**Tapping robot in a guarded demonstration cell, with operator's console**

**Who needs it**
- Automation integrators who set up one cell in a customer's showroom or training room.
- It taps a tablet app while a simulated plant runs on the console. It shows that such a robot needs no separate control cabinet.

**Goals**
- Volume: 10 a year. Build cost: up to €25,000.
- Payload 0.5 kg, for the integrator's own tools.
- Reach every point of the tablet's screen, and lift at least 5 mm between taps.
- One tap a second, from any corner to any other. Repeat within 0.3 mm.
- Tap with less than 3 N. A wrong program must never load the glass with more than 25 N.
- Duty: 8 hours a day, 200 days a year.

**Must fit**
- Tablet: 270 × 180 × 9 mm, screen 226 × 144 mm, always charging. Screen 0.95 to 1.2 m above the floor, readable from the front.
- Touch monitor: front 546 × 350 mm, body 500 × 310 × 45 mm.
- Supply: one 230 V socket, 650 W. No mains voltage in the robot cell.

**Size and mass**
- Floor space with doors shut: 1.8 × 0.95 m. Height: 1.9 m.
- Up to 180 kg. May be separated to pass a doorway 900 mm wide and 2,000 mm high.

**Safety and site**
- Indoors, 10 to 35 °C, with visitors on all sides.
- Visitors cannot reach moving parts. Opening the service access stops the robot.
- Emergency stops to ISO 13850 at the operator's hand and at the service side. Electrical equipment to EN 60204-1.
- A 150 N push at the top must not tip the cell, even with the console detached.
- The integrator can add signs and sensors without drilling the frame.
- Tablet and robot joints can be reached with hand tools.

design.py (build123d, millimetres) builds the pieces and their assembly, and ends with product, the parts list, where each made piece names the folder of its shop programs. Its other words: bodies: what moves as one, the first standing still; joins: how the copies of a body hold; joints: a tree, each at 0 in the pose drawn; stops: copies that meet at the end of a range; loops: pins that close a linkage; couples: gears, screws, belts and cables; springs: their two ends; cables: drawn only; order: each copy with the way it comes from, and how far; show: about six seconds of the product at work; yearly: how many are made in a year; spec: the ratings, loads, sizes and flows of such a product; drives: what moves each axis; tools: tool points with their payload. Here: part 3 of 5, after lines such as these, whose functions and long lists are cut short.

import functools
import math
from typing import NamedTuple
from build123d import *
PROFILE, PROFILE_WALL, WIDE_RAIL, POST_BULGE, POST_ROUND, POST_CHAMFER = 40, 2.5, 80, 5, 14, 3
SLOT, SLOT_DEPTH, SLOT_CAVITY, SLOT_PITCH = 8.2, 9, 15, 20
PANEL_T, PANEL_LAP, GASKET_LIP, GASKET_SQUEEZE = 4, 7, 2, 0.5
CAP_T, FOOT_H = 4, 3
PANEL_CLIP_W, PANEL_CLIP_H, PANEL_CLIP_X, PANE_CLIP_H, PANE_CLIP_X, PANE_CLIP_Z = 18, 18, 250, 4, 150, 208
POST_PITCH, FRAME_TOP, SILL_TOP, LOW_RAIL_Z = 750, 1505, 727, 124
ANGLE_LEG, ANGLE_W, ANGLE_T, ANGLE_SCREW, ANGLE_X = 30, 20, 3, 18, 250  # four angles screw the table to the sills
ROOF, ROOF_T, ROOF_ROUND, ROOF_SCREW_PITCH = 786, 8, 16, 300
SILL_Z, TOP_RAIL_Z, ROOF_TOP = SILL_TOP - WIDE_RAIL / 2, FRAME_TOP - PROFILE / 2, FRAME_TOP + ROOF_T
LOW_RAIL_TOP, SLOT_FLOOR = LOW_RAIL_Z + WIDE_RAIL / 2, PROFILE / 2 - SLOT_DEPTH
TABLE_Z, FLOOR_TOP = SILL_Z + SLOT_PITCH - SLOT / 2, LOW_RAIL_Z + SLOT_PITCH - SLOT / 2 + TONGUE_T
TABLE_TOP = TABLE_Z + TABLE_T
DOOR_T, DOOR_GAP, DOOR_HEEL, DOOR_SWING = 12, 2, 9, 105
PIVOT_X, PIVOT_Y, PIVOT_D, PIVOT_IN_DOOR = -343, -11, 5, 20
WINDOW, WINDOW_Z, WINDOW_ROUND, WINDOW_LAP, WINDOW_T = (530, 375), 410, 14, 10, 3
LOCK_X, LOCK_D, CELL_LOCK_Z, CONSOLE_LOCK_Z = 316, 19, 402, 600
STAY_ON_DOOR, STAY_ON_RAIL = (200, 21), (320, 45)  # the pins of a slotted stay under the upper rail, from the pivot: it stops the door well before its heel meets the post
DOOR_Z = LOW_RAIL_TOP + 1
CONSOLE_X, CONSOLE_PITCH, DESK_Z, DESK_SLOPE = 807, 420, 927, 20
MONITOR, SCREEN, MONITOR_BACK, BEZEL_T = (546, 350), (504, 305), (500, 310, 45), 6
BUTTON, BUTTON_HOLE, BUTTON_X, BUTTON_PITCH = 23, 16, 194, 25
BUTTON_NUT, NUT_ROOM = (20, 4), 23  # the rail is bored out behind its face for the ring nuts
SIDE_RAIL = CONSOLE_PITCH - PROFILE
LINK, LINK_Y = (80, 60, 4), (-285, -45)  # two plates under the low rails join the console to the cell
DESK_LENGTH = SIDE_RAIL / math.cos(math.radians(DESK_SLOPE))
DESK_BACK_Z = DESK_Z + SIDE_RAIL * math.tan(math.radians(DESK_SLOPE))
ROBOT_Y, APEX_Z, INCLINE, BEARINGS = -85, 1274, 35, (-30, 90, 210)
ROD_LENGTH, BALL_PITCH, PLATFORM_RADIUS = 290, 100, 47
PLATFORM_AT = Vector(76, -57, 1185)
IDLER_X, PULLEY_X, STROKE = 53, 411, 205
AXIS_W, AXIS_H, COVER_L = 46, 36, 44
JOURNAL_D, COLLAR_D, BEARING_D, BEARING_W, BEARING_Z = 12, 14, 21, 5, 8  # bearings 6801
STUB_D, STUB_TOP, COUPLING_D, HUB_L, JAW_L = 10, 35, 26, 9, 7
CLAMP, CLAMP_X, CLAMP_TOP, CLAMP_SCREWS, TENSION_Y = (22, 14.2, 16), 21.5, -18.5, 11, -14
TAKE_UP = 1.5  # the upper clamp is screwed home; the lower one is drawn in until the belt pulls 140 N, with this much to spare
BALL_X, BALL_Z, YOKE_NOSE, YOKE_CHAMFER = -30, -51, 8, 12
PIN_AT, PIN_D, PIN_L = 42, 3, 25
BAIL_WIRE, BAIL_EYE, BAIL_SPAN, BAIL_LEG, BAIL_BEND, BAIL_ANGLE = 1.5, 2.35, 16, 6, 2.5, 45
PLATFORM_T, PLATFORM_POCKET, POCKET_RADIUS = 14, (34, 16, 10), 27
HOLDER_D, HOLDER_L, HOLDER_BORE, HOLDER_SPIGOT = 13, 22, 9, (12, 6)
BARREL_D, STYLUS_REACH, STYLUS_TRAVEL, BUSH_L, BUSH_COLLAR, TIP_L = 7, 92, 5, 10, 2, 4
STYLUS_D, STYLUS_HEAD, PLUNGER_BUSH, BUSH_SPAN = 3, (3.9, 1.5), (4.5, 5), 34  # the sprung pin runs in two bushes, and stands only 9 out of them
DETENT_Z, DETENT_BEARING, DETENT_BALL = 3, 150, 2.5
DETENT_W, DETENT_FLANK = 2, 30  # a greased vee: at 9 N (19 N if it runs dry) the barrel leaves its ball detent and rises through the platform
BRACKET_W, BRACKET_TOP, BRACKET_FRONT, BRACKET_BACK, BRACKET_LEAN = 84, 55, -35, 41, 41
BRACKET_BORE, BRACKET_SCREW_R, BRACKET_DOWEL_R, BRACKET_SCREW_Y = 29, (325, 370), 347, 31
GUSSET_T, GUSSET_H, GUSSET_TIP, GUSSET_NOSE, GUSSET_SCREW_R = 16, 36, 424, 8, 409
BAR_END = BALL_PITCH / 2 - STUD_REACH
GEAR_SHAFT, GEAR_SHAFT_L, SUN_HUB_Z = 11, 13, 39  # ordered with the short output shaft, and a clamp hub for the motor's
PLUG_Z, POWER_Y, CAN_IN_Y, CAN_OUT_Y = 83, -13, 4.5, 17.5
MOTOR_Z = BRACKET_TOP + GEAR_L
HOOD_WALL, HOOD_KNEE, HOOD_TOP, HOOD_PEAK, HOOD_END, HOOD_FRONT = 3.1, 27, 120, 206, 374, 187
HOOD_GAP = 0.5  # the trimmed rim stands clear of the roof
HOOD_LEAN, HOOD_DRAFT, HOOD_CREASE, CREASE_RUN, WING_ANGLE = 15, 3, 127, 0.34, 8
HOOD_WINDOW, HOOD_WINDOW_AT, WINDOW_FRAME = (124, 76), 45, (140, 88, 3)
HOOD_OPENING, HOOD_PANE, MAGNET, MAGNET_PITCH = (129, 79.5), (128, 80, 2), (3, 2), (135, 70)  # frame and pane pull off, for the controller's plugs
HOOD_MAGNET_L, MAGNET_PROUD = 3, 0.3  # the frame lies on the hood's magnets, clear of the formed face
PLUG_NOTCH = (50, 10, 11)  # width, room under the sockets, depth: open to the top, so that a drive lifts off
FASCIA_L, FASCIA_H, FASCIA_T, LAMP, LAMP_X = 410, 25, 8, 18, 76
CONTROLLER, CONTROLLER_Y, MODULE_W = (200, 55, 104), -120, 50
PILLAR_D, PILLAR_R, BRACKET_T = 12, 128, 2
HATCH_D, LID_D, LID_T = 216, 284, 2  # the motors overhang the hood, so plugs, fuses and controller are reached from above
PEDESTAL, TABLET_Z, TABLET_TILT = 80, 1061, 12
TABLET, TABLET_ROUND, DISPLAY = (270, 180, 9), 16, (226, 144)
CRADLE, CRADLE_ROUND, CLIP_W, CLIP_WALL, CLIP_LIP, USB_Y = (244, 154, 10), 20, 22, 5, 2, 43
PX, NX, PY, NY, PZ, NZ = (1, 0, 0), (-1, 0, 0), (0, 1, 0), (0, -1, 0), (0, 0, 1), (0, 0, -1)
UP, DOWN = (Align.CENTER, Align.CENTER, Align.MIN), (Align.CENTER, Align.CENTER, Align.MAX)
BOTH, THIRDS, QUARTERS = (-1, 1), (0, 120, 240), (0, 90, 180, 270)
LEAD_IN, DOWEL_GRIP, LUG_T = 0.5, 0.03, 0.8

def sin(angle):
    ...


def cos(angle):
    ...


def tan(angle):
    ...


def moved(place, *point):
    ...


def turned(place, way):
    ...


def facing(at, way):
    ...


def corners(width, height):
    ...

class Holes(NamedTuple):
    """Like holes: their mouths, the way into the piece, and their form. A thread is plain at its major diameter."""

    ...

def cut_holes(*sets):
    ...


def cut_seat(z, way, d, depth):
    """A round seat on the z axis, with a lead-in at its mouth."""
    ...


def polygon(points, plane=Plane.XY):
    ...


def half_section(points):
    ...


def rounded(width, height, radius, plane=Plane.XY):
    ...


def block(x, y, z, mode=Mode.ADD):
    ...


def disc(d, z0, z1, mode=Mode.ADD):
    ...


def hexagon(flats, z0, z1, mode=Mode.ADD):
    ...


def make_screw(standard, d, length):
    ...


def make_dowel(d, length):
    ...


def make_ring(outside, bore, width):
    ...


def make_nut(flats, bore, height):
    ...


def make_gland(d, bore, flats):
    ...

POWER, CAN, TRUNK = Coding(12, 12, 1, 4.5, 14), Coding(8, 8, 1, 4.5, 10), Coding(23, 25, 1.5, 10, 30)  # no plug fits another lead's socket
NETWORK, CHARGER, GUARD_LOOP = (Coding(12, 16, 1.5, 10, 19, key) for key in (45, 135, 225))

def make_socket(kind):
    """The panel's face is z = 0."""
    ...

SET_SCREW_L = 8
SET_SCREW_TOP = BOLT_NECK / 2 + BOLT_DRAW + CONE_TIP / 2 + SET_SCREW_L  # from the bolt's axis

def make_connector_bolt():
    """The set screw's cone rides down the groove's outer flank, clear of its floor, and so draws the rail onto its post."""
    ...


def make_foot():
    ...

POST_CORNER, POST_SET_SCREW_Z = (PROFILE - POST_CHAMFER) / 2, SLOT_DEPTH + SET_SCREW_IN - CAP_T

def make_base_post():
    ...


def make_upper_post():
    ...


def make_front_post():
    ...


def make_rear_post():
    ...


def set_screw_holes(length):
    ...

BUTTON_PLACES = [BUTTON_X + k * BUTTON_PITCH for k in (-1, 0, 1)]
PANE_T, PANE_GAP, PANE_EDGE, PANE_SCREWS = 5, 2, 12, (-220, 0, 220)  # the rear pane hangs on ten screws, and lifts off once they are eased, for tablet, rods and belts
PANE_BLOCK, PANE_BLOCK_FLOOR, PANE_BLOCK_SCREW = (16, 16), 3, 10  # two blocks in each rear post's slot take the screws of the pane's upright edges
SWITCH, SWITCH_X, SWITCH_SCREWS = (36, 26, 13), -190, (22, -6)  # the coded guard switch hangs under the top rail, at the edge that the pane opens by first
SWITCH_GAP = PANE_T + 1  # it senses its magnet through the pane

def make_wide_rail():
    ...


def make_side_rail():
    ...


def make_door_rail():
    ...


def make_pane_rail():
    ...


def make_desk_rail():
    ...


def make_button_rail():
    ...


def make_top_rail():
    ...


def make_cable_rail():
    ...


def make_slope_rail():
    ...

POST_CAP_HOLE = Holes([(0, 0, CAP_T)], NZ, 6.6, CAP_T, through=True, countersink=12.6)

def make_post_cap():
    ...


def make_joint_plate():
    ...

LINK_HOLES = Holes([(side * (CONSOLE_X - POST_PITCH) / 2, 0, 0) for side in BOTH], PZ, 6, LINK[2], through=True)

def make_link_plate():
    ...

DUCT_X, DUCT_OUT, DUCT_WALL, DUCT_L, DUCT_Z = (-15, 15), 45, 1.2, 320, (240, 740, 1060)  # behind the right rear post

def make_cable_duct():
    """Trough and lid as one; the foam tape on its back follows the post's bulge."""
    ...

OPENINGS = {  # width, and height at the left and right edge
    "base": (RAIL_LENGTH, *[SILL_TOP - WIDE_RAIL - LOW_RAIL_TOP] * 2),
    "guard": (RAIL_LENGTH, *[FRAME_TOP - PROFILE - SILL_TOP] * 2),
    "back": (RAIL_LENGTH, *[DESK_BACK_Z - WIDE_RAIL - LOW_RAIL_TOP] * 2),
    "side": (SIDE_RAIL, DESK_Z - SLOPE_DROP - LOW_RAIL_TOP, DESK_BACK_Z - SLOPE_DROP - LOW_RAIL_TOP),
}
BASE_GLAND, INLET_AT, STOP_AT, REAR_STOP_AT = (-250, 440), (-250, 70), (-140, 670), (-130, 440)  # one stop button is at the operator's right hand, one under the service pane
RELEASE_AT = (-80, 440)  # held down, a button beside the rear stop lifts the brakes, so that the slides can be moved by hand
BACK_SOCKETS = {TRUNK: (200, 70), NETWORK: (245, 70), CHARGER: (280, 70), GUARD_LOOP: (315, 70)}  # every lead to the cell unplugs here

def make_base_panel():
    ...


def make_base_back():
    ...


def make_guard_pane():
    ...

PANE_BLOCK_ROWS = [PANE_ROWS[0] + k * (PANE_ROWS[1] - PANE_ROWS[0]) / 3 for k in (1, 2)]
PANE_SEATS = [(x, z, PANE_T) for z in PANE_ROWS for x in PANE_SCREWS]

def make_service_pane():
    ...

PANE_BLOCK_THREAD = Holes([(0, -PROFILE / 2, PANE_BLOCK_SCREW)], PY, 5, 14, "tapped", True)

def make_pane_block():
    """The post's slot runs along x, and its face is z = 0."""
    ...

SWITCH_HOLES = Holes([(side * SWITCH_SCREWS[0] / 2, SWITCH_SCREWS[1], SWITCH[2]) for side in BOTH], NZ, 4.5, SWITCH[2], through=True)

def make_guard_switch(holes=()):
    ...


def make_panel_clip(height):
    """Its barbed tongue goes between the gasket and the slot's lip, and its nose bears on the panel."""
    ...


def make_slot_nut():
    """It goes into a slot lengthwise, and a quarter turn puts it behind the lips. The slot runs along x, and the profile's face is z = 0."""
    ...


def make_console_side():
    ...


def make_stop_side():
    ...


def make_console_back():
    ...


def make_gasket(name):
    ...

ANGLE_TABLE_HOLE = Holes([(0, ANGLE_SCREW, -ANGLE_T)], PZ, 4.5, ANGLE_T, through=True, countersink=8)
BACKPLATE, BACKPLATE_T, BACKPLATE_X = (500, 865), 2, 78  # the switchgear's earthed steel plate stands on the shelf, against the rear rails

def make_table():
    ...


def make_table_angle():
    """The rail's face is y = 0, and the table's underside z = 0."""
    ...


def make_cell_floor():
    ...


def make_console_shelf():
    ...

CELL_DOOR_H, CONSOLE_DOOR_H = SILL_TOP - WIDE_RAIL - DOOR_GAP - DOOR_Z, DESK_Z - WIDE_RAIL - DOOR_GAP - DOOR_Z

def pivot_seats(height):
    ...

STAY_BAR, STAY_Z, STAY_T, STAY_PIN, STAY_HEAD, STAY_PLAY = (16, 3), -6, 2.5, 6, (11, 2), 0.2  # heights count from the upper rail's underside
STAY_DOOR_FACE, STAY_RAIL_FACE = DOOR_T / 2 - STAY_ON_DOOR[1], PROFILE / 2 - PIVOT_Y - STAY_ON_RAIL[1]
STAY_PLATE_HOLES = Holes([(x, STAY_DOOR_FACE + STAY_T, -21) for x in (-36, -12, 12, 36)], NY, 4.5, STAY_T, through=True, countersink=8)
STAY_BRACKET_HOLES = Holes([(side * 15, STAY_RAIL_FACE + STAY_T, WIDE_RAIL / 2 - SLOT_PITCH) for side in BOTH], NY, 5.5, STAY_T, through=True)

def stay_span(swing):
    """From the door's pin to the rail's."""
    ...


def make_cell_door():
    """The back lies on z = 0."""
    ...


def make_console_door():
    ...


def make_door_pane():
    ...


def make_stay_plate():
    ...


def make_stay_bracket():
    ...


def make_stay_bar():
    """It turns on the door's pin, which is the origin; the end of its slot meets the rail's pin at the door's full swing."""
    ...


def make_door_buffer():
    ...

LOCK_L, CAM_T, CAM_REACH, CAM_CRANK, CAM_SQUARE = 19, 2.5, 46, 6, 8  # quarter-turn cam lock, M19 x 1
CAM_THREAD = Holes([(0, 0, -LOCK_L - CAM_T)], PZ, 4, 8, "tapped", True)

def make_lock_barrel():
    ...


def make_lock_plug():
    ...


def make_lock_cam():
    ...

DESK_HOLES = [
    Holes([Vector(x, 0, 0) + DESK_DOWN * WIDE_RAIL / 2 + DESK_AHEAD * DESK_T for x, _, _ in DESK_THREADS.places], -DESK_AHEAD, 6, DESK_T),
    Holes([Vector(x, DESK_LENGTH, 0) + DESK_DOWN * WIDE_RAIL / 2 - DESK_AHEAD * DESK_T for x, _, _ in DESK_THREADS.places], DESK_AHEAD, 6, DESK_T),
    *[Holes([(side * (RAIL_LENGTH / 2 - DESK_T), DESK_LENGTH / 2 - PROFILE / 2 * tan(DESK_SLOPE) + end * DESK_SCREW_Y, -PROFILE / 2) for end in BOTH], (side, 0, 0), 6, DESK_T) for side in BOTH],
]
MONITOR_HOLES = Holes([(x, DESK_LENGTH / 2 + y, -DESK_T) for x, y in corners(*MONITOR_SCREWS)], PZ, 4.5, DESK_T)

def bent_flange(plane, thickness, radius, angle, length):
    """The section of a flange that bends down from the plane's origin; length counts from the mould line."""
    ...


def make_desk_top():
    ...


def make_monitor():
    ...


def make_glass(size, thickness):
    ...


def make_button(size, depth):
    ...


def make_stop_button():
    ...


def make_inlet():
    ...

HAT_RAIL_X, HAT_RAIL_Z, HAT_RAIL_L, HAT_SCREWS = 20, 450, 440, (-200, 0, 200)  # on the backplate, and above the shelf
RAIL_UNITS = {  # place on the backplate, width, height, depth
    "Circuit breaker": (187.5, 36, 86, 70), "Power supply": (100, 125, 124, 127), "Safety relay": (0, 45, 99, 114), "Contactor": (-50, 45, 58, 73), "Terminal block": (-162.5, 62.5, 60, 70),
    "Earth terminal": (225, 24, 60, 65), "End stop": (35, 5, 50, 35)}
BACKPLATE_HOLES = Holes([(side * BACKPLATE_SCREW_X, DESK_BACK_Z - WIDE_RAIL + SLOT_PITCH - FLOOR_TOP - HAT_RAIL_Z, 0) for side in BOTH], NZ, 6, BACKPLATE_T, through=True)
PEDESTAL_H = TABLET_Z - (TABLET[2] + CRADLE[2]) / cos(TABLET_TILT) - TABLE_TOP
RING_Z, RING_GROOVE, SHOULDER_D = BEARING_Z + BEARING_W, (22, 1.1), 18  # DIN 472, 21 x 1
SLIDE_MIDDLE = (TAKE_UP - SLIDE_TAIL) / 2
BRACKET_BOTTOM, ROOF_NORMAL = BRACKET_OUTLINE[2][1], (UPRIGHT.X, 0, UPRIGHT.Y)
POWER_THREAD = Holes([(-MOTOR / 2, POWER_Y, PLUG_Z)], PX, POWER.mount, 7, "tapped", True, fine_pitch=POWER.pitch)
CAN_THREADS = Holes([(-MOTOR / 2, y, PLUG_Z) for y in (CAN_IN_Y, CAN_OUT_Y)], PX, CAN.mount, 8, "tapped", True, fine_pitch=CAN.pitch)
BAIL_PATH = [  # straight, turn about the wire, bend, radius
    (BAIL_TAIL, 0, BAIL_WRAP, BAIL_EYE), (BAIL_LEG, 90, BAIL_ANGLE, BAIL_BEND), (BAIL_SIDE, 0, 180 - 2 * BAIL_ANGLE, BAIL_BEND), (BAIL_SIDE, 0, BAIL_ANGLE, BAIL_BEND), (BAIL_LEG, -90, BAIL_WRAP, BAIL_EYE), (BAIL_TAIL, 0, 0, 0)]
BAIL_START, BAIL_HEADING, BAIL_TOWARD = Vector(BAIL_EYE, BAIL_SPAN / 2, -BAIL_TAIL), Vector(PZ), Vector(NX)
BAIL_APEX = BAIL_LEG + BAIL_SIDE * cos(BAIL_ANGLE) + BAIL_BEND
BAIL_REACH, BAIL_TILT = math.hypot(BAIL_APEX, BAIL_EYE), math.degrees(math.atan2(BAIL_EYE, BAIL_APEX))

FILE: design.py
def make_bail():
    """Two eyes on the y axis, and a vee for the spring's hook."""
    at, heading, toward, edges = BAIL_START, BAIL_HEADING, BAIL_TOWARD, []
    for straight, turn, angle, radius in BAIL_PATH:
        edges.append(Edge.make_line(at, at := at + heading * straight))
        if angle:
            toward = toward * cos(turn) + heading.cross(toward) * sin(turn)
            on_arc = lambda a: at + heading * radius * sin(a) + toward * radius * (1 - cos(a))
            edges.append(Edge.make_three_point_arc(at, on_arc(angle / 2), on_arc(angle)))
            at, heading, toward = on_arc(angle), heading * cos(angle) + toward * sin(angle), toward * cos(angle) - heading * sin(angle)
    with BuildPart() as bail:
        with BuildSketch(Plane(BAIL_START, z_dir=BAIL_HEADING)):
            Circle(BAIL_WIRE / 2)
        sweep(path=Wire(edges))
    return bail.part


PLATFORM_EDGE = PLATFORM_RADIUS + PLATFORM_T / 2
PLATFORM_THREADS = [Holes([moved(Rot(0, 0, bearing), PLATFORM_RADIUS, side * BAR_END, 0)], turned(Rot(0, 0, bearing), (0, -side, 0)), 5, 10.5, "tapped") for bearing in BEARINGS for side in BOTH]
HOLDER_SEAT = Holes([(0, 0, -PLATFORM_T / 2)], PZ, HOLDER_SPIGOT[0], HOLDER_SPIGOT[1] + 0.5)
BARREL_WAY = Holes([(0, 0, -PLATFORM_T / 2)], PZ, BARREL_D, PLATFORM_T, "reamed", True)
DETENT = Rot(0, 0, DETENT_BEARING) * Pos(0, 0, DETENT_Z)
DETENT_HOLES = [Holes([moved(DETENT, 42, 0, 0)], turned(DETENT, NX), 5, 28, pointed=True), Holes([moved(DETENT, 14, 0, 0)], turned(DETENT, NX), 4, 11.5, "tapped", True)]
LUG_THREAD = Holes([(24 * cos(30), 24 * sin(30), -PLATFORM_T / 2)], PZ, 3, 7, "tapped")


def platform_outline():
    points = [(x, y) for x, y in ((PLATFORM_EDGE, -BAR_END), (PLATFORM_EDGE, BAR_END), (BAR_END * tan(30), BAR_END))]
    with BuildSketch() as outline:
        add(polygon([tuple(moved(Rot(0, 0, bearing), x, y, 0))[:2] for bearing in BEARINGS for x, y in points]))
        fillet([v for v in outline.vertices() if Vector(v).length < PLATFORM_RADIUS], 6)
        fillet([v for v in outline.vertices() if Vector(v).length > PLATFORM_EDGE], 1.5)
    return outline.sketch


def platform_pockets():
    with BuildSketch() as pockets:
        with PolarLocations(POCKET_RADIUS, 3, BEARINGS[0]):
            SlotOverall(*PLATFORM_POCKET[:2], rotation=90)
    return pockets.sketch


def make_platform():
    with BuildPart() as platform:
        extrude(platform_outline(), PLATFORM_T / 2, both=True)
        extrude(Plane.XY.offset(PLATFORM_T / 2) * platform_pockets(), PLATFORM_POCKET[2], dir=NZ, mode=Mode.SUBTRACT)
        cut_seat(-PLATFORM_T / 2, PZ, HOLDER_SEAT.d, HOLDER_SEAT.depth)
        cut_holes(*PLATFORM_THREADS, BARREL_WAY, *DETENT_HOLES, LUG_THREAD)
    return platform.part


BUSH_RELIEF, SPIGOT_R = 1.5, HOLDER_SPIGOT[0] / 2 + 0.02
HOLDER_OUTSIDE = [(HOLDER_D / 2 - LEAD_IN, -HOLDER_L), (HOLDER_D / 2, LEAD_IN - HOLDER_L), (HOLDER_D / 2, 0), (SPIGOT_R, 0), (SPIGOT_R, HOLDER_SPIGOT[1] - LEAD_IN), (SPIGOT_R - LEAD_IN, HOLDER_SPIGOT[1])]
BUSH_THREAD = Holes([(0, 0, -HOLDER_L)], PZ, 10, BUSH_L + 2, "tapped", True, fine_pitch=1)
BUSH_OUTSIDE = [(HOLDER_D / 2 - LEAD_IN, -BUSH_COLLAR), (HOLDER_D / 2 - LEAD_IN, 0), (4.4, 0), (4.4, BUSH_RELIEF), (5, BUSH_RELIEF), (5, BUSH_L - 0.6), (4.4, BUSH_L)]
STYLUS_SPRING_D, STYLUS_WIRE, STYLUS_SPRING_L, TIP_SEAT = 3.8, 0.35, 12.5, 2.5
BARREL_R, BARREL_END, BARREL_TOP = BARREL_D / 2 - 0.02, TIP_L + STYLUS_TRAVEL - STYLUS_REACH, PLATFORM_T / 2
BARREL = [(BARREL_R - LEAD_IN, BARREL_END), (BARREL_R, BARREL_END + LEAD_IN), (BARREL_R, BARREL_TOP - LEAD_IN), (BARREL_R - LEAD_IN, BARREL_TOP)]
SPRING_BORE = Holes([(0, 0, BARREL_END)], PZ, 4.2, BUSH_SPAN + STYLUS_HEAD[1] + STYLUS_SPRING_L)
BUSH_BORE = Holes([(0, 0, BARREL_END)], PZ, PLUNGER_BUSH[0], BUSH_SPAN, "reamed")
STYLUS_END = -BUSH_SPAN - STYLUS_TRAVEL - TIP_SEAT
DETENT_ROOT = BARREL_R - DETENT_W / 2 * tan(DETENT_FLANK)
DETENT_VEE = [(BARREL_R, DETENT_Z - DETENT_W / 2), (DETENT_ROOT, DETENT_Z), (BARREL_R, DETENT_Z + DETENT_W / 2)]
DETENT_R = DETENT_ROOT + DETENT_BALL / 2 / cos(DETENT_FLANK)  # the ball's centre, as it sits on both flanks


def make_stylus_holder():
    with BuildPart() as holder:
        revolve(half_section([(HOLDER_BORE / 2, -HOLDER_L), *HOLDER_OUTSIDE, (HOLDER_BORE / 2, HOLDER_SPIGOT[1])]), Axis.Z)
        cut_holes(BUSH_THREAD)
    return holder.part


def make_stylus_bush():
    with BuildPart() as bush:
        revolve(half_section([(BARREL_D / 2, -BUSH_COLLAR), *BUSH_OUTSIDE, (BARREL_D / 2, BUSH_L)]), Axis.Z)
    return bush.part


def make_stylus_barrel():
    """The platform's middle is the origin."""
    with BuildPart() as barrel:
        revolve(half_section([(0, BARREL_END), *BARREL[:2], *DETENT_VEE, *BARREL[2:], (0, BARREL_TOP)]), Axis.Z)
        cut_holes(SPRING_BORE, BUSH_BORE)
    return barrel.part


def make_stylus():
    """A headed pin, which hangs on the upper bush at z = 0."""
    with BuildPart() as stylus:
        disc(STYLUS_D, STYLUS_END, 0)
        disc(STYLUS_HEAD[0], 0, STYLUS_HEAD[1])
    return stylus.part


def make_stylus_tip():
    with BuildPart() as tip:
        disc(5.6, -TIP_L, 0)
        fillet(tip.edges().group_by(Axis.Z)[0], 2.6)
        disc(STYLUS_D - 0.3, -TIP_SEAT, 0, Mode.SUBTRACT)
    return tip.part


PLUNGER_BODY = (-0.45, 8.55)


def make_ball_plunger():
    """The ball's centre is the origin; its spring lets it go in by 0.8."""
    with BuildPart() as plunger:
        disc(4, *PLUNGER_BODY)
        Sphere(DETENT_BALL / 2)
        hexagon(2, PLUNGER_BODY[1] - 2, PLUNGER_BODY[1], Mode.SUBTRACT)
    return plunger.part


def make_ring_lug(outside, bore, length):
    with BuildPart() as lug:
        disc(outside, 0, LUG_T)
        block((0, length), (-1.5, 1.5), (0, LUG_T))
        block((length - 6, length), (-1.5, 1.5), (0, 3))
        disc(bore, 0, 1, Mode.SUBTRACT)
    return lug.part


# ---------------------------------------------------------------- roof, hood and controller


def round_robot(points, turns=BEARINGS):
    return [tuple(moved(Rot(0, 0, turn), x, y, 0))[:2] for turn in turns for x, y in points]


def on_roof(points, z=0):
    return [(x, ROBOT_Y + y, z) for x, y in points]


WING_X = 170
FASCIA_FACE = HOOD_FRONT - 1
FASCIA_SCREWS = [(side * (HOOD_CREASE - 17), FASCIA_T / 2 - FASCIA_FACE) for side in BOTH]
PILLARS = round_robot([(PILLAR_R, 0)])
CONTROLLER_FEET, CONTROLLER_SCREWS = [(side * 80, CONTROLLER_Y + CONTROLLER[1] + 17) for side in BOTH], [(side * 80, 70) for side in BOTH]
DISTRIBUTOR_AT, DISTRIBUTOR, DISTRIBUTOR_SCREW = (-20, 8), (80, 36, 40), 47
ROOF_GLANDS, EARTH_AT = [(70, 10), (55, 45)], [(50, 150), (-56, 46)]
ROOF_WINDOW, ROOF_NOTCH = (284, 376, 40), (314, 74)
ROOF_EDGE_HOLES = Holes([(x, y, ROOF_T) for x, y in round_robot([(side * ROOF_SCREW_PITCH / 2, -POST_PITCH / 2) for side in BOTH], QUARTERS) + corners(POST_PITCH, POST_PITCH)], NZ, 6.6, ROOF_T, through=True, countersink=13.6)
ROOF_BRACKET_HOLES = Holes(on_roof(round_robot([(r, side * BRACKET_SCREW_Y) for r in BRACKET_SCREW_R for side in BOTH])), PZ, 6.6, ROOF_T, through=True)
ROOF_DOWEL_HOLES = Holes(on_roof(round_robot([(BRACKET_DOWEL_R, side * BRACKET_SCREW_Y) for side in BOTH])), PZ, 5, ROOF_T, "reamed", True)
ROOF_GUSSET_HOLES = Holes(on_roof(round_robot([(GUSSET_SCREW_R, 0)])), PZ, 4.5, ROOF_T, through=True, countersink=9.2)
ROOF_FASCIA_HOLES = Holes(on_roof(round_robot(FASCIA_SCREWS, THIRDS)), PZ, 4.5, ROOF_T, through=True)
ROOF_PILLAR_HOLES = Holes(on_roof(PILLARS), PZ, 4.5, ROOF_T, through=True)
ROOF_UNIT_THREADS = Holes(on_roof(CONTROLLER_FEET + [(DISTRIBUTOR_AT[0] + side * DISTRIBUTOR_SCREW, DISTRIBUTOR_AT[1]) for side in BOTH], ROOF_T), NZ, 4, ROOF_T, "tapped", True)
ROOF_GLAND_THREADS = [Holes(on_roof([at], ROOF_T), NZ, d, ROOF_T, "tapped", True, fine_pitch=1.5) for at, d in zip(ROOF_GLANDS, (20, 16))]
ROOF_EARTH_THREAD = Holes(on_roof(EARTH_AT), PZ, 3, ROOF_T, "tapped", True)
ROOF_HOLES = [ROOF_EDGE_HOLES, ROOF_BRACKET_HOLES, ROOF_DOWEL_HOLES, ROOF_GUSSET_HOLES, ROOF_FASCIA_HOLES, ROOF_PILLAR_HOLES, ROOF_UNIT_THREADS, *ROOF_GLAND_THREADS, ROOF_EARTH_THREAD]


def roof_windows():
    (inner, outer, width), (notch_end, notch_width) = ROOF_WINDOW, ROOF_NOTCH
    with BuildSketch() as windows:
        with Locations((0, ROBOT_Y)):
            with PolarLocations((inner + outer) / 2, 3, BEARINGS[0]):
                RectangleRounded(outer - inner, width, 6)
            with PolarLocations((inner + notch_end) / 2, 3, BEARINGS[0]):
                RectangleRounded(notch_end - inner, notch_width, 6)
    return windows.sketch


def make_roof_plate():
    with BuildPart() as roof:
        extrude(rounded(ROOF, ROOF, ROOF_ROUND), ROOF_T)
        extrude(roof_windows(), ROOF_T, mode=Mode.SUBTRACT)
        cut_holes(*ROOF_HOLES)
    return roof.part


HOOD_RISE, HOOD_CORNER, HOOD_EDGE, CREASE_ROUND, NOTCH_DEPTH = ROOF_TOP - APEX_Z, 12, 7, 30, 18
HOOD_END_R = (HOOD_END - (HOOD_RISE + HOOD_KNEE) * sin(INCLINE)) / cos(INCLINE)
WING_LEAN = tan(HOOD_LEAN) * cos(WING_ANGLE) + CREASE_RUN * sin(WING_ANGLE)

HOOD_SIDES = [(turn + angle, distance, slope) for turn in THIRDS for angle, distance, slope in (  # bearing, distance at the knee, and run for each mm of rise
    (-90 - WING_ANGLE, HOOD_FRONT * cos(WING_ANGLE) + HOOD_CREASE * sin(WING_ANGLE), WING_LEAN), (-90, HOOD_FRONT, tan(HOOD_LEAN)),
    (-90 + WING_ANGLE, HOOD_FRONT * cos(WING_ANGLE) + HOOD_CREASE * sin(WING_ANGLE), WING_LEAN), (-30, HOOD_END_R, tan(INCLINE)))]
HOOD_FACET = Plane((0, -HOOD_FRONT, HOOD_KNEE), x_dir=PX, z_dir=(0, -cos(HOOD_LEAN), sin(HOOD_LEAN)))
HOOD_SCREW_HOLES = Holes([(x, y, HOOD_TOP) for x, y in PILLARS], NZ, 5, HOOD_WALL, through=True)
WINDOW_PLACE = HOOD_FACET.location * Pos(0, HOOD_WINDOW_AT, 0)
HOOD_MAGNET_HOLES = Holes([moved(WINDOW_PLACE, x, y, 0) for x, y in corners(*MAGNET_PITCH)], turned(WINDOW_PLACE, NZ), MAGNET[0] + 0.1, HOOD_WALL + 1, through=True)
FRAME_MAGNET_HOLES = Holes([(x, y, 0) for x, y in corners(*MAGNET_PITCH)], PZ, MAGNET[0] + 0.1, MAGNET[1])


def hood_section(z, wall):
    lines = [(angle, min(distance - slope * (z - HOOD_KNEE) - wall * math.hypot(1, slope), distance - tan(HOOD_DRAFT) * (z - HOOD_KNEE) - wall)) for angle, distance, slope in HOOD_SIDES]
    points = [((d * sin(b) - e * sin(a)) / sin(b - a), (e * cos(a) - d * cos(b)) / sin(b - a)) for (a, d), (b, e) in zip(lines, lines[1:] + lines[:1])]
    with BuildSketch(Plane.XY.offset(z)) as section:
        with BuildLine():
            FilletPolyline(*points, radius=[CREASE_ROUND - wall, CREASE_ROUND - wall, HOOD_CORNER - 0.7 * wall, HOOD_CORNER - 0.7 * wall] * 3, close=True)
        make_face()
    return section.sketch


def hood_valley(z, wall):
    """The flat top, from which a gable rises square to each motor."""
    radius = ((HOOD_RISE + z) * cos(INCLINE) - HOOD_PEAK + wall) / sin(INCLINE)
    with BuildSketch(Plane.XY.offset(z)) as section:
        RegularPolygon(radius, 3, major_radius=False, rotation=BEARINGS[0] + 60)
    return section.sketch


@functools.cache
def hood_body(wall, bottom=0):
    with BuildPart() as valley:
        loft([hood_valley(z, wall) for z in (HOOD_TOP - wall, HOOD_TOP + 50)], ruled=True)
        fillet(valley.edges().group_by(Axis.Z)[0], 10 + wall)
    with BuildPart() as body:
        loft([hood_section(z, wall) for z in (bottom, HOOD_KNEE - wall / 5, HOOD_TOP + 36)], ruled=True)
        add(valley.part, mode=Mode.SUBTRACT)
        tops = [face for face in body.faces() if face.bounding_box().min.Z > HOOD_TOP - wall - 1]
        fillet([edge for face in tops for edge in face.edges() if sum(edge in other.edges() for other in tops) == 1], HOOD_EDGE - wall)
    return body.part


def hood_opening():
    return rounded(*HOOD_OPENING, 3.5, Plane(WINDOW_PLACE.position, x_dir=PX, z_dir=NY))


def hood_notch(turn):
    return Rot(0, 0, turn) * rounded(FASCIA_L + 2, FASCIA_H + 7, 3.2, Plane((0, -HOOD_FRONT - 2, (FASCIA_H - 5) / 2), x_dir=PX, z_dir=NY))


def gable_end(bearing):
    """Where a drive's sockets meet the hood, with x along that axis."""
    return Pos(0, 0, -HOOD_RISE) * Rot(0, 0, bearing) * Rot(0, -INCLINE, 0) * Pos(HOOD_END, 0, MOTOR_Z + PLUG_Z)


def plug_notch(bearing):
    width, under, _ = PLUG_NOTCH
    return gable_end(bearing) * rounded(width, 4 * under, 4, Plane((0, 0, under), x_dir=PY, z_dir=PX))


def make_hood():
    with BuildPart() as hood:
        add(hood_body(0, HOOD_GAP))
        add(hood_body(HOOD_WALL, -5), mode=Mode.SUBTRACT)
        for turn in THIRDS:
            extrude(hood_notch(turn), -NOTCH_DEPTH, mode=Mode.SUBTRACT)
        for bearing in BEARINGS:
            extrude(plug_notch(bearing), PLUG_NOTCH[2], both=True, mode=Mode.SUBTRACT)
        extrude(hood_opening(), NOTCH_DEPTH, both=True, mode=Mode.SUBTRACT)
        disc(HATCH_D, HOOD_TOP - 2 * HOOD_WALL, HOOD_TOP + 1, Mode.SUBTRACT)
        cut_holes(HOOD_SCREW_HOLES, HOOD_MAGNET_HOLES)
    return hood.part


def make_hood_lid():
    with BuildPart() as lid:
        disc(LID_D, 0, LID_T)
        cut_holes(Holes([(x, y, 0) for x, y in PILLARS], PZ, 5, LID_T))
    return lid.part


def make_hood_window():
    with BuildPart() as pane:
        extrude(rounded(*HOOD_PANE[:2], 4), HOOD_PANE[2])
    return pane.part


def make_window_frame():
    """Its back lies on z = 0."""
    with BuildPart() as frame:
        extrude(rounded(*WINDOW_FRAME[:2], 4), WINDOW_FRAME[2])
        extrude(rounded(*HOOD_WINDOW, 3), WINDOW_FRAME[2], mode=Mode.SUBTRACT)
        cut_holes(FRAME_MAGNET_HOLES)
    return frame.part


FASCIA_THREADS = Holes([(x, y, 0) for x, y in FASCIA_SCREWS], PZ, 4, 9.5, "tapped")
LAMP_HOLE = Holes([(LAMP_X, -FASCIA_FACE, FASCIA_H / 2)], PY, BUTTON_HOLE + 0.5, FASCIA_T, through=True)


def fascia_outline():
    face = [(side * x, -FASCIA_FACE + (x - HOOD_CREASE) * tan(WING_ANGLE)) for side, x in ((-1, FASCIA_L / 2), (-1, HOOD_CREASE), (1, HOOD_CREASE), (1, FASCIA_L / 2))]
    with BuildSketch() as outline:
        add(polygon(face + [(x, y + FASCIA_T) for x, y in reversed(face)]))
        fillet([v for v in outline.vertices() if abs(v.X) < WING_X], 100)
    return outline.sketch


def fascia(holes):
    with BuildPart() as bar:
        extrude(fascia_outline(), FASCIA_H, dir=PZ)
        cut_holes(*holes)
    return bar.part


def make_fascia():
    return fascia([FASCIA_THREADS])


def make_lamp_fascia():
    return fascia([FASCIA_THREADS, LAMP_HOLE])


PILLAR_L = HOOD_TOP - HOOD_WALL
PILLAR_THREADS = [Holes([(0, 0, 0)], PZ, 4, 10, "tapped"), Holes([(0, 0, PILLAR_L)], NZ, 4, 10, "tapped")]


def make_hood_pillar():
    with BuildPart() as pillar:
        disc(PILLAR_D, 0, PILLAR_L)
        chamfer(pillar.edges().filter_by(GeomType.CIRCLE), LEAD_IN)
        cut_holes(*PILLAR_THREADS)
    return pillar.part


BRACKET_BACK_Y, BRACKET_L, BRACKET_H, BRACKET_FOOT = CONTROLLER_Y + CONTROLLER[1], 184, 85, 25
BRACKET_FOOT_HOLES = Holes([(x, y, BRACKET_T) for x, y in CONTROLLER_FEET], NZ, 4.5, BRACKET_T)
BRACKET_BACK_HOLES = Holes([(x, BRACKET_BACK_Y + BRACKET_T, z) for x, z in CONTROLLER_SCREWS], NY, 4.5, BRACKET_T)
CONTROLLER_THREADS = Holes([(x, CONTROLLER[1], z) for x, z in CONTROLLER_SCREWS], NY, 4, 8, "tapped", True)


def make_controller_bracket():
    heel = BRACKET_BACK_Y + 2 * BRACKET_T
    with BuildPart() as bracket:
        block((-BRACKET_L / 2, BRACKET_L / 2), (heel, BRACKET_BACK_Y + BRACKET_FOOT), (0, BRACKET_T))
        extrude(bent_flange(Plane((0, heel, 0), x_dir=NY, z_dir=PX), BRACKET_T, BRACKET_T, 90, BRACKET_H), BRACKET_L / 2, both=True)
        cut_holes(BRACKET_FOOT_HOLES, BRACKET_BACK_HOLES)
    return bracket.part


SUB_D_AT, SUB_D = (-45, 58), (30, 22, 40)


def make_controller():
    """Four modules: processor with bus plug and Ethernet socket, inputs and outputs with spring terminals."""
    width, depth, height = CONTROLLER
    with BuildPart() as terminal:
        block((-width / 2, width / 2), (0, depth), (0, height))
        for k in (-1, 0, 1):
            block((k * MODULE_W - 0.6, k * MODULE_W + 0.6), (0, 3), (0, height), Mode.SUBTRACT)
        block((-width / 2, width / 2), (0, 1.5), (80, 81.5), Mode.SUBTRACT)
        for x in (17, 33, 67, 83):
            block((x - 4, x + 4), (-7, 0), (20, 74))
        with Locations(Plane.XZ):
            with Locations((-40, 93), (-14, 62), (-14, 40)):
                Cylinder(7.5, 9, align=UP)
            with Locations((-14, 93), (25, 93), (75, 93)), GridLocations(6, 6, 3, 3):
                Cylinder(1.3, 1, align=UP)
            with Locations(*[(x, z) for x in (5, 45, 55, 95) for z in (33, 66)]):
                Cylinder(2.5, 1.5, align=UP)
        block((SUB_D_AT[0] - 4, SUB_D_AT[0] + 4), (0, 5), (SUB_D_AT[1] - 9, SUB_D_AT[1] + 9), Mode.SUBTRACT)
        cut_holes(CONTROLLER_THREADS)
    return terminal.part


def make_bus_plug():
    with BuildPart() as plug:
        extrude(rounded(SUB_D[0], SUB_D[2], 4, Plane.XZ), SUB_D[1])
        block((-4, 4), (0, 5), (-9, 9))
    return plug.part


def make_distributor():
    width, depth, height = DISTRIBUTOR
    with BuildPart() as box:
        Box(*DISTRIBUTOR, align=UP)
        Box(2 * DISTRIBUTOR_SCREW + 12, 16, BRACKET_T, align=UP)
        with Locations((0, 0, height)), GridLocations(15, 0, 5, 1):
            Box(5, 14, 8, align=UP)
        cut_holes(Holes([(side * DISTRIBUTOR_SCREW, 0, 0) for side in BOTH], PZ, 4.5, BRACKET_T))
    return box.part


# ---------------------------------------------------------------- where everything stands


def within(outer, inner):
    return [a * b for a in outer for b in inner]


def seats_of(sets, lift=0):
    return [seat for holes in sets for seat in holes.seats(lift)]


class Frame(NamedTuple):
    """Four posts and their rails. Corners and sides count from the front left, anticlockwise."""

    origin: Location
    depth: float
    foot: float
    posts: list
    rails: list

    def post(self, corner, z):
        return self.origin * Pos(*corners(POST_PITCH, self.depth)[corner], z) * Rot(0, 0, 90 * corner)

    def side(self, side, z):
        return self.origin * Rot(0, 0, 90 * side) * Pos(0, -(POST_PITCH if side % 2 else self.depth) / 2, z)

    def wall(self, side, z):
        return self.side(side, z) * Rot(90, 0, 0)

    def jamb(self, side, end, z):
        """On the slot of the post at one end of a side."""
        return self.side(side, z) * Pos(end * self.span(side) / 2, 0, 0) * Rot(0, -90 * end, 0)

    def span(self, side):
        return (self.depth if side % 2 else POST_PITCH) - PROFILE


BASE = Frame(Location(), POST_PITCH, FOOT_H, ["Base post"] * 4, [("Pane rail" if (side, z) == (2, SILL_Z) else "Wide rail" if side else "Door rail", side, z) for side in range(4) for z in (LOW_RAIL_Z, SILL_Z)])
GUARD = Frame(Location(), POST_PITCH, SILL_TOP, ["Upper post"] * 4, [("Cable rail" if side == 2 else "Top rail", side, TOP_RAIL_Z) for side in range(4)])
CONSOLE = Frame(Pos(CONSOLE_X, (CONSOLE_PITCH - POST_PITCH) / 2, 0), CONSOLE_PITCH, FOOT_H, ["Front post"] * 2 + ["Rear post"] * 2,
                [("Door rail", 0, LOW_RAIL_Z), ("Button rail", 0, DESK_Z - WIDE_RAIL / 2), ("Side rail", 1, LOW_RAIL_Z), ("Wide rail", 2, LOW_RAIL_Z), ("Desk rail", 2, DESK_BACK_Z - WIDE_RAIL / 2), ("Side rail", 3, LOW_RAIL_Z)])
FRAMES = (BASE, GUARD, CONSOLE)
POSTS = [(name, frame, corner) for frame in FRAMES for corner, name in enumerate(frame.posts)]
RAILS = [(name, frame, side, z) for frame in FRAMES for name, side, z in frame.rails]
RAIL_BOLTS = [frame.side(side, z) * facing((end * (frame.span(side) / 2 + SLOT_DEPTH), 0, 0), (-end, 0, 0)) for _, frame, side, z in RAILS for end in BOTH]
RAIL_SET_SCREWS = [frame.side(side, z) * seat for _, frame, side, z in RAILS for seat in set_screw_holes(frame.span(side)).seats(SET_SCREW_TOP - SLOT_FLOOR)]
POST_JOINTS = [BASE.post(corner, SILL_TOP - CAP_T) for corner in range(4)]
POST_SET_SCREWS = [GUARD.post(corner, SILL_TOP + POST_SET_SCREW_Z) * facing((SET_SCREW_TOP * cos(45), SET_SCREW_TOP * sin(45), 0), (1, 1, 0)) for corner in range(4)]
CONSOLE_CAPS = [CONSOLE.post(corner, DESK_Z if corner < 2 else DESK_BACK_Z) for corner in range(4)]


def posts_named(name):
    return [frame.post(corner, frame.foot) for piece, frame, corner in POSTS if piece == name]


def rails_named(name):
    return [frame.side(side, z) for piece, frame, side, z in RAILS if piece == name]


BASE_WALLS, GUARD_WALLS = [BASE.wall(side, LOW_RAIL_TOP) for side in (3, 1, 2)], [GUARD.wall(side, SILL_TOP) for side in (0, 1, 3)]
SERVICE_PANE = GUARD.wall(2, SILL_TOP) * Pos(0, 0, PROFILE / 2)
CONSOLE_SIDES, CONSOLE_BACK = [CONSOLE.wall(3, LOW_RAIL_TOP) * Rot(0, 180, 0), CONSOLE.wall(1, LOW_RAIL_TOP)], CONSOLE.wall(2, LOW_RAIL_TOP)
WALL_GLAND, WALL_SOCKETS = BASE_WALLS[2] * Pos(*BASE_GLAND, PANEL_T / 2), {kind: CONSOLE_BACK * Pos(*at, PANEL_T / 2) for kind, at in BACK_SOCKETS.items()}
STOP_BUTTONS = [CONSOLE_SIDES[1] * Pos(*STOP_AT, PANEL_T / 2), BASE_WALLS[2] * Pos(*REAR_STOP_AT, PANEL_T / 2)]
RELEASE_BUTTON = BASE_WALLS[2] * Pos(*RELEASE_AT, PANEL_T / 2)
GUARD_SWITCH = rails_named("Cable rail")[0] * Pos(SWITCH_X, SWITCH_SCREWS[1], -PROFILE / 2) * Rot(180, 0, 0)
PANE_BLOCKS = [GUARD.jamb(2, end, SILL_TOP + z) for end in BOTH for z in PANE_BLOCK_ROWS]
CLIPPED_RAILS = {"Panel clip": [(side, LOW_RAIL_Z, end * PANEL_CLIP_X) for side in (1, 2, 3) for end in BOTH], "Pane clip": [(side, SILL_Z, end * PANE_CLIP_X) for side in (0, 1, 3) for end in BOTH]}
PANEL_CLIPS = {name: [BASE.side(side, z + WIDE_RAIL / 2) * Pos(x, 0, 0) for side, z, x in places] for name, places in CLIPPED_RAILS.items()}
CLIPPED_POSTS = [(side, end, SILL_TOP + OPENINGS["guard"][1] / 2 + row * PANE_CLIP_Z) for side in (0, 1, 3) for end in BOTH for row in BOTH]
PANEL_CLIPS["Pane clip"] += [GUARD.jamb(*place) for place in CLIPPED_POSTS]
TABLE_ANGLES = [BASE.side(side, TABLE_Z) * Pos(end * ANGLE_X, PROFILE / 2, 0) for side in (1, 3) for end in BOTH]
LINKS = [Pos(CONSOLE_X / 2, y, LOW_RAIL_Z - WIDE_RAIL / 2 - LINK[2]) for y in LINK_Y]
EARTH_NUT = rails_named("Desk rail")[0] * Plane((-342, PROFILE / 2, -SLOT_PITCH), x_dir=PX, z_dir=PY).location
FRAME_LUG = EARTH_NUT * Rot(0, 0, 90)
DOORS = [frame.side(0, DOOR_Z) * Pos(0, PIVOT_Y + DOOR_T / 2, 0) * Rot(90, 0, 0) for frame in (BASE, CONSOLE)]
PIVOTS = [door * facing(holes.places[0], holes.along) * Pos(0, 0, PIVOT_IN_DOOR - 30) for door, height in zip(DOORS, (CELL_DOOR_H, CONSOLE_DOOR_H)) for holes in pivot_seats(height)]
LINTELS = [frame.side(0, DOOR_Z + height + DOOR_GAP) * Pos(PIVOT_X, PIVOT_Y, 0) for frame, height in ((BASE, CELL_DOOR_H), (CONSOLE, CONSOLE_DOOR_H))]
STAY_PLATES, STAY_BRACKETS = (within(LINTELS, [Pos(*pin, 0)]) for pin in (STAY_ON_DOOR, STAY_ON_RAIL))
STAY_BARS = within(STAY_PLATES, [Plane((0, 0, 0), x_dir=stay_span(0), z_dir=PZ).location])
LOCKS = [door * Pos(LOCK_X, z - DOOR_Z, DOOR_T) for door, z in zip(DOORS, (CELL_LOCK_Z, CONSOLE_LOCK_Z))]
DESK = CONSOLE.origin * Pos(0, -SIDE_RAIL / 2, DESK_Z) * Rot(DESK_SLOPE, 0, 0)
SLOPE_RAILS = [DESK * Plane((side * POST_PITCH / 2, DESK_LENGTH / 2 - PROFILE / 2 * tan(DESK_SLOPE), -PROFILE / 2), x_dir=PY, z_dir=NX).location for side in BOTH]
DESK_SEATS, DESK_EARTHED = within([DESK], seats_of(DESK_HOLES)), 5  # the right screw at the back holds the earth lug, on bare metal
DESK_LUG = Plane(DESK_SEATS[DESK_EARTHED].position, x_dir=NZ, z_dir=NY).location
DESK_SEATS[DESK_EARTHED] = DESK_LUG * Pos(0, 0, LUG_T)
MONITOR_PLACE = DESK * Pos(0, DESK_LENGTH / 2, 0)
BUTTONS = [CONSOLE.wall(0, DESK_Z - WIDE_RAIL / 2) * Pos(x, 0, PROFILE / 2) for x in BUTTON_PLACES]
SHELF = CONSOLE.origin * Pos(0, 0, FLOOR_TOP)
BACKPLATE_PLACE = SHELF * Pos(BACKPLATE_X, SIDE_RAIL / 2 - BACKPLATE_T, HAT_RAIL_Z) * Rot(90, 0, 0)
ON_HAT_RAIL = {name: BACKPLATE_PLACE * Pos(unit[0], 0, 0) for name, unit in RAIL_UNITS.items()}
SLOT_FIXINGS = {  # what is screwed to a slot: its thickness, and the places of its nuts
    "stay": (STAY_T, within(STAY_BRACKETS, [Plane((x, STAY_RAIL_FACE, z), x_dir=PX, z_dir=PY).location for x, _, z in STAY_BRACKET_HOLES.places])),
    "angle": (ANGLE_T, within(TABLE_ANGLES, [Plane((0, 0, SILL_Z - TABLE_Z), x_dir=PX, z_dir=PY).location])),
    "link": (LINK[2], within(LINKS, [Plane((x, y, LINK[2]), x_dir=PY, z_dir=NZ).location for x, y, _ in LINK_HOLES.places])),
    "block": (PANE_BLOCK_FLOOR, PANE_BLOCKS),
    "backplate": (BACKPLATE_T, [BACKPLATE_PLACE * Pos(x, y, -BACKPLATE_T) for x, y, _ in BACKPLATE_HOLES.places]),
}
SLOT_NUTS = [(use, nut, thickness) for use, (thickness, nuts) in SLOT_FIXINGS.items() for nut in nuts]
PEDESTAL_PLACE = Pos(0, ROBOT_Y, TABLE_TOP)
CRADLE_PLACE = PEDESTAL_PLACE * Pos(0, 0, PEDESTAL_H) * Rot(TABLET_TILT, 0, 0)
TABLET_PLACE = CRADLE_PLACE * Pos(0, 0, CRADLE[2] + TABLET[2])
CLIPS = [CRADLE_PLACE * Rot(0, 0, angle) * Pos(0, -CRADLE[1 - k % 2] / 2, 0) for k, angle in enumerate(QUARTERS)]

ROOF_PLACE, DECK = Pos(0, 0, FRAME_TOP), Pos(0, ROBOT_Y, ROOF_TOP)
FASCIAS = [DECK * Rot(0, 0, turn) for turn in THIRDS]
LAMP_PLACE = DECK * Pos(LAMP_HOLE.places[0]) * Rot(90, 0, 0)
RING_NUTS = [*[(button, PROFILE_WALL) for button in BUTTONS], (LAMP_PLACE, FASCIA_T), (RELEASE_BUTTON, PANEL_T)]
WINDOW_SEAT = DECK * WINDOW_PLACE * Pos(0, 0, MAGNET_PROUD)
CONTROLLER_PLACE, DISTRIBUTOR_PLACE = DECK * Pos(0, CONTROLLER_Y, 0), DECK * Pos(*DISTRIBUTOR_AT, 0)
APEX = Pos(0, ROBOT_Y, APEX_Z)
AXES = [APEX * Rot(0, 0, bearing) * Rot(0, -INCLINE, 0) for bearing in BEARINGS]
PLATFORM = Pos(PLATFORM_AT)
PLATFORM_BARS = [PLATFORM * Rot(0, 0, bearing) * Pos(PLATFORM_RADIUS, 0, 0) for bearing in BEARINGS]


def slide_position(axis, bar):
    """The rods keep their length."""
    q = (axis.inverse() * bar).position
    return q.X - BALL_X + math.sqrt(ROD_LENGTH**2 - q.Y**2 - (q.Z - BALL_Z) ** 2)


SLIDE_AT = [slide_position(axis, bar) for axis, bar in zip(AXES, PLATFORM_BARS)]
SLIDES = [axis * Pos(x, 0, 0) for axis, x in zip(AXES, SLIDE_AT)]
PROFILES, PULLEYS, IDLERS = (within(AXES, [Pos(x, 0, 0)]) for x in (IDLER_X + COVER_L / 2, PULLEY_X, IDLER_X))
AXIS_ENDS = within(AXES, [Pos(PULLEY_X, 0, 0), Pos(IDLER_X, 0, 0)])
COVERS = within(AXES, [Pos(PULLEY_X, 0, 0), Pos(IDLER_X, 0, 0) * Rot(0, 180, 0)])
PULLEY_BEARINGS = within(COVERS, [Pos(0, 0, -RING_Z), Pos(0, 0, BEARING_Z)])
CARRIAGES = within(SLIDES, [Pos(SLIDE_MIDDLE, 0, 0)])
CLAMPS = within(CARRIAGES, [Rot(0, turn, 0) * Pos(CLAMP_X + gap + CLAMP[0] / 2, 0, 0) for turn, gap in ((180, TAKE_UP), (0, 0))])
COUPLING_HUBS = within(PULLEYS, [Pos(0, 0, STUB_TOP - HUB_L), Pos(0, 0, STUB_TOP + JAW_L)])
GEARS, MOTORS = within(PULLEYS, [Pos(0, 0, BRACKET_TOP)]), within(PULLEYS, [Pos(0, 0, MOTOR_Z)])
SUNS = within(GEARS, [Pos(0, 0, SUN_HUB_Z)])
POWER_SOCKETS, CAN_SOCKETS = (within(MOTORS, [Plane(at, x_dir=PZ, z_dir=NX).location for at in holes.places]) for holes in (POWER_THREAD, CAN_THREADS))
UPPER_BALLS = within(SLIDES, [Plane((BALL_X, side * BALL_PITCH / 2, BALL_Z), x_dir=ROOF_NORMAL, z_dir=(0, side, 0)).location for side in BOTH])
LOWER_BALLS = within(PLATFORM_BARS, [Plane((0, side * BALL_PITCH / 2, 0), x_dir=PZ, z_dir=(0, side, 0)).location for side in BOTH])


def rod_end(ball, other):
    back, inward = (ball.position - other.position).normalized(), turned(ball, NZ)
    return Plane(ball.position, x_dir=inward - back * inward.dot(back), z_dir=back).location


ROD_BALLS = [ball for pair in zip(UPPER_BALLS, LOWER_BALLS) for ball in pair]
ROD_ENDS = [rod_end(ball, ROD_BALLS[k ^ 1]) for k, ball in enumerate(ROD_BALLS)]
BAILS = [end * Pos(0, 0, -PIN_AT) * Rot(0, -math.degrees(math.asin(turned(ball, NZ).dot(turned(end, PZ)))) - BAIL_TILT, 0) for end, ball in zip(ROD_ENDS, ROD_BALLS)]
HOOKS = [moved(bail, BAIL_APEX, 0, -BAIL_EYE) for bail in BAILS]
SPRING_ENDS = [(4 * axis + end, 4 * axis + end + 2) for axis in range(3) for end in (0, 1)]
HOLDER_PLACE = PLATFORM * Pos(0, 0, -PLATFORM_T / 2)
STYLUS_PLACE = PLATFORM * Pos(0, 0, BARREL_END + BUSH_SPAN)
BALL_PLUNGER = PLATFORM * DETENT * facing((DETENT_R, 0, 0), PX)
LUGS = [PLATFORM * Pos(LUG_THREAD.places[0]) * Rot(180, 0, -30), ROOF_PLACE * Pos(ROOF_EARTH_THREAD.places[0]) * Rot(180, 0, 90), ROOF_PLACE * Pos(ROOF_EARTH_THREAD.places[1]) * Pos(0, 0, ROOF_T) * Rot(0, 0, 180)]


def copies(part, places):
    return [Part(part.wrapped.Moved(place.wrapped)) for place in places]


if __name__ == "__main__":
    assembly = Compound(children=[
        *copies(make_base_post(), posts_named("Base post")),  # Base post
        *copies(make_upper_post(), posts_named("Upper post")),  # Upper post
        *copies(make_front_post(), posts_named("Front post")),  # Front post
        *copies(make_rear_post(), posts_named("Rear post")),  # Rear post
        *copies(make_wide_rail(), rails_named("Wide rail")),  # Wide rail
        *copies(make_side_rail(), rails_named("Side rail")),  # Side rail
        *copies(make_door_rail(), rails_named("Door rail")),  # Door rail
        *copies(make_desk_rail(), rails_named("Desk rail")),  # Desk rail
        *copies(make_button_rail(), rails_named("Button rail")),  # Button rail
        *copies(make_top_rail(), rails_named("Top rail")),  # Top rail
        *copies(make_pane_rail(), rails_named("Pane rail")),  # Pane rail
        *copies(make_cable_rail(), rails_named("Cable rail")),  # Cable rail
        *copies(make_slope_rail(), SLOPE_RAILS),  # Slope rail
        *copies(make_connector_bolt(), RAIL_BOLTS + POST_JOINTS),  # Connector bolt
        *copies(make_screw("ISO4027", 5, SET_SCREW_L), RAIL_SET_SCREWS + POST_SET_SCREWS),  # Connector set screw
        *copies(make_foot(), [frame.post(corner, FOOT_H) for frame in (BASE, CONSOLE) for corner in range(4)]),  # Foot
        *copies(make_joint_plate(), POST_JOINTS),  # Joint plate
        *copies(make_post_cap(), [GUARD.post(corner, FRAME_TOP - CAP_T) for corner in range(4)] + CONSOLE_CAPS),  # Post cap
        *copies(make_screw("ISO10642", 6, 12), within(CONSOLE_CAPS, POST_CAP_HOLE.seats(0.42))),  # Cap screw
        *copies(make_base_panel(), BASE_WALLS[:2]),  # Base panel
        *copies(make_base_back(), BASE_WALLS[2:]),  # Base back
        *copies(make_gasket("base"), BASE_WALLS),  # Base gasket
        *copies(make_guard_pane(), GUARD_WALLS),  # Guard pane
        *copies(make_gasket("guard"), GUARD_WALLS),  # Guard gasket
        *copies(make_service_pane(), [SERVICE_PANE]),  # Service pane
        *copies(make_screw("ISO7380", 5, 35), [SERVICE_PANE * Pos(at) for at in PANE_SEATS]),  # Pane screw
        *copies(make_pane_block(), PANE_BLOCKS),  # Pane block
        *copies(make_screw("ISO7380", 5, 16), within(PANE_BLOCKS, PANE_BLOCK_THREAD.seats(PANE_T))),  # Edge screw
        *copies(make_guard_switch([SWITCH_HOLES]), [GUARD_SWITCH]),  # Guard switch
        *copies(make_screw("ISO7380", 4, 30), within([GUARD_SWITCH], SWITCH_HOLES.seats())),  # Switch screw
        *copies(make_guard_switch(), [GUARD_SWITCH * Pos(0, SWITCH[1] + SWITCH_GAP, 0)]),  # Switch magnet
        *copies(make_panel_clip(PANEL_CLIP_H), PANEL_CLIPS["Panel clip"]),  # Panel clip
        *copies(make_panel_clip(PANE_CLIP_H), PANEL_CLIPS["Pane clip"]),  # Pane clip
        *copies(make_cable_duct(), [BASE.post(2, z) for z in DUCT_Z]),  # Cable duct
        *copies(make_link_plate(), LINKS),  # Link plate
        *copies(make_console_side(), CONSOLE_SIDES[:1]),  # Console side
        *copies(make_stop_side(), CONSOLE_SIDES[1:]),  # Stop side
        *copies(make_gasket("side"), CONSOLE_SIDES),  # Side gasket
        *copies(make_console_back(), [CONSOLE_BACK]),  # Console back
        *copies(make_gasket("back"), [CONSOLE_BACK]),  # Back gasket
        *copies(make_table(), [Pos(0, 0, TABLE_Z)]),  # Table
        *copies(make_table_angle(), TABLE_ANGLES),  # Table angle
        *copies(make_screw("WOOD", 4, 20), within(TABLE_ANGLES, ANGLE_TABLE_HOLE.seats())),  # Table screw
        *copies(make_cell_floor(), [Pos(0, 0, FLOOR_TOP) * Rot(180, 0, 0)]),  # Cell floor
        *copies(make_console_shelf(), [SHELF * Rot(180, 0, 0)]),  # Console shelf
        *copies(make_cell_door(), DOORS[:1]),  # Cell door
        *copies(make_console_door(), DOORS[1:]),  # Console door
        *copies(make_door_pane(), [DOORS[0] * Pos(0, WINDOW_Z - DOOR_Z, 0)]),  # Door pane

        *copies(make_dowel(PIVOT_D, 30), PIVOTS),  # Pivot pin
        *copies(make_ring(10, 5.3, 1), [frame.side(0, LOW_RAIL_TOP) * Pos(PIVOT_X, PIVOT_Y, 0) for frame in (BASE, CONSOLE)]),  # Pivot washer
        *copies(make_door_buffer(), [frame.side(0, LOW_RAIL_TOP) * Pos(LOCK_X, 0, 0) for frame in (BASE, CONSOLE)]),  # Door buffer
        *copies(make_stay_plate(), STAY_PLATES),  # Stay plate
        *copies(make_stay_bar(), STAY_BARS),  # Stay bar
        *copies(make_stay_bracket(), STAY_BRACKETS),  # Stay bracket
        *copies(make_screw("WOOD", 4, 12), within(STAY_PLATES, STAY_PLATE_HOLES.seats())),  # Door screw
        *copies(make_slot_nut(), [nut for _, nut, _ in SLOT_NUTS]),  # Slot nut
        *copies(make_screw("ISO7380", 5, 10), [nut * Pos(0, 0, thickness) for _, nut, thickness in SLOT_NUTS]),  # Slot screw
        *copies(make_lock_barrel(), LOCKS),  # Lock barrel
        *copies(make_lock_plug(), LOCKS),  # Lock plug
        *copies(make_nut(22, LOCK_D, 4), within(LOCKS, [Pos(0, 0, -DOOR_T - 4)])),  # Lock nut
        *copies(make_lock_cam(), within(LOCKS, [Pos(0, 0, -LOCK_L)])),  # Lock cam
        *copies(make_screw("ISO7380", 4, 6), within(LOCKS, CAM_THREAD.seats())),  # Cam screw
        *copies(make_desk_top(), [DESK]),  # Desk top
        *copies(make_screw("ISO7380", 5, 20), DESK_SEATS),  # Desk screw
        *copies(make_monitor(), [MONITOR_PLACE]),  # Monitor
        *copies(make_glass(SCREEN, 2), [MONITOR_PLACE * Pos(0, 0, BEZEL_T - 1)]),  # Monitor screen
        *copies(make_screw("ISO7380", 4, 6), within([DESK], MONITOR_HOLES.seats())),  # Monitor screw
        *copies(make_button(BUTTON, 34), BUTTONS + [RELEASE_BUTTON]),  # Push button
        *copies(make_glass((BUTTON - 4,) * 2, 3), within(BUTTONS + [RELEASE_BUTTON], [Pos(0, 0, 5)])),  # Button lens
        *copies(make_ring(BUTTON_NUT[0], BUTTON_HOLE, BUTTON_NUT[1]), [place * Pos(0, 0, -wall - BUTTON_NUT[1]) for place, wall in RING_NUTS]),  # Ring nut
        *copies(make_stop_button(), STOP_BUTTONS),  # Stop button
        *copies(make_nut(27, 22, 6), within(STOP_BUTTONS, [Pos(0, 0, -PANEL_T - 6)])),  # Stop button nut
        *copies(make_inlet(), [CONSOLE_BACK * Pos(*INLET_AT, PANEL_T / 2)]),  # Mains inlet
        *copies(make_gland(16, 10, 19), [WALL_GLAND] + within([ROOF_PLACE], ROOF_GLAND_THREADS[1].seats())),  # Cable gland
        *copies(make_gland(20, 13, 24), within([ROOF_PLACE], ROOF_GLAND_THREADS[0].seats())),  # Trunk gland
        *copies(make_nut(19, 16, 3), within([WALL_GLAND, *[WALL_SOCKETS[kind] for kind in (NETWORK, CHARGER, GUARD_LOOP)]], [Pos(0, 0, -PANEL_T - 3)])),  # Gland nut
        *copies(make_nut(30, TRUNK.mount, 4), [WALL_SOCKETS[TRUNK] * Pos(0, 0, -PANEL_T - 4)]),  # Trunk nut
        *copies(make_socket(TRUNK), [WALL_SOCKETS[TRUNK]]),  # Trunk socket
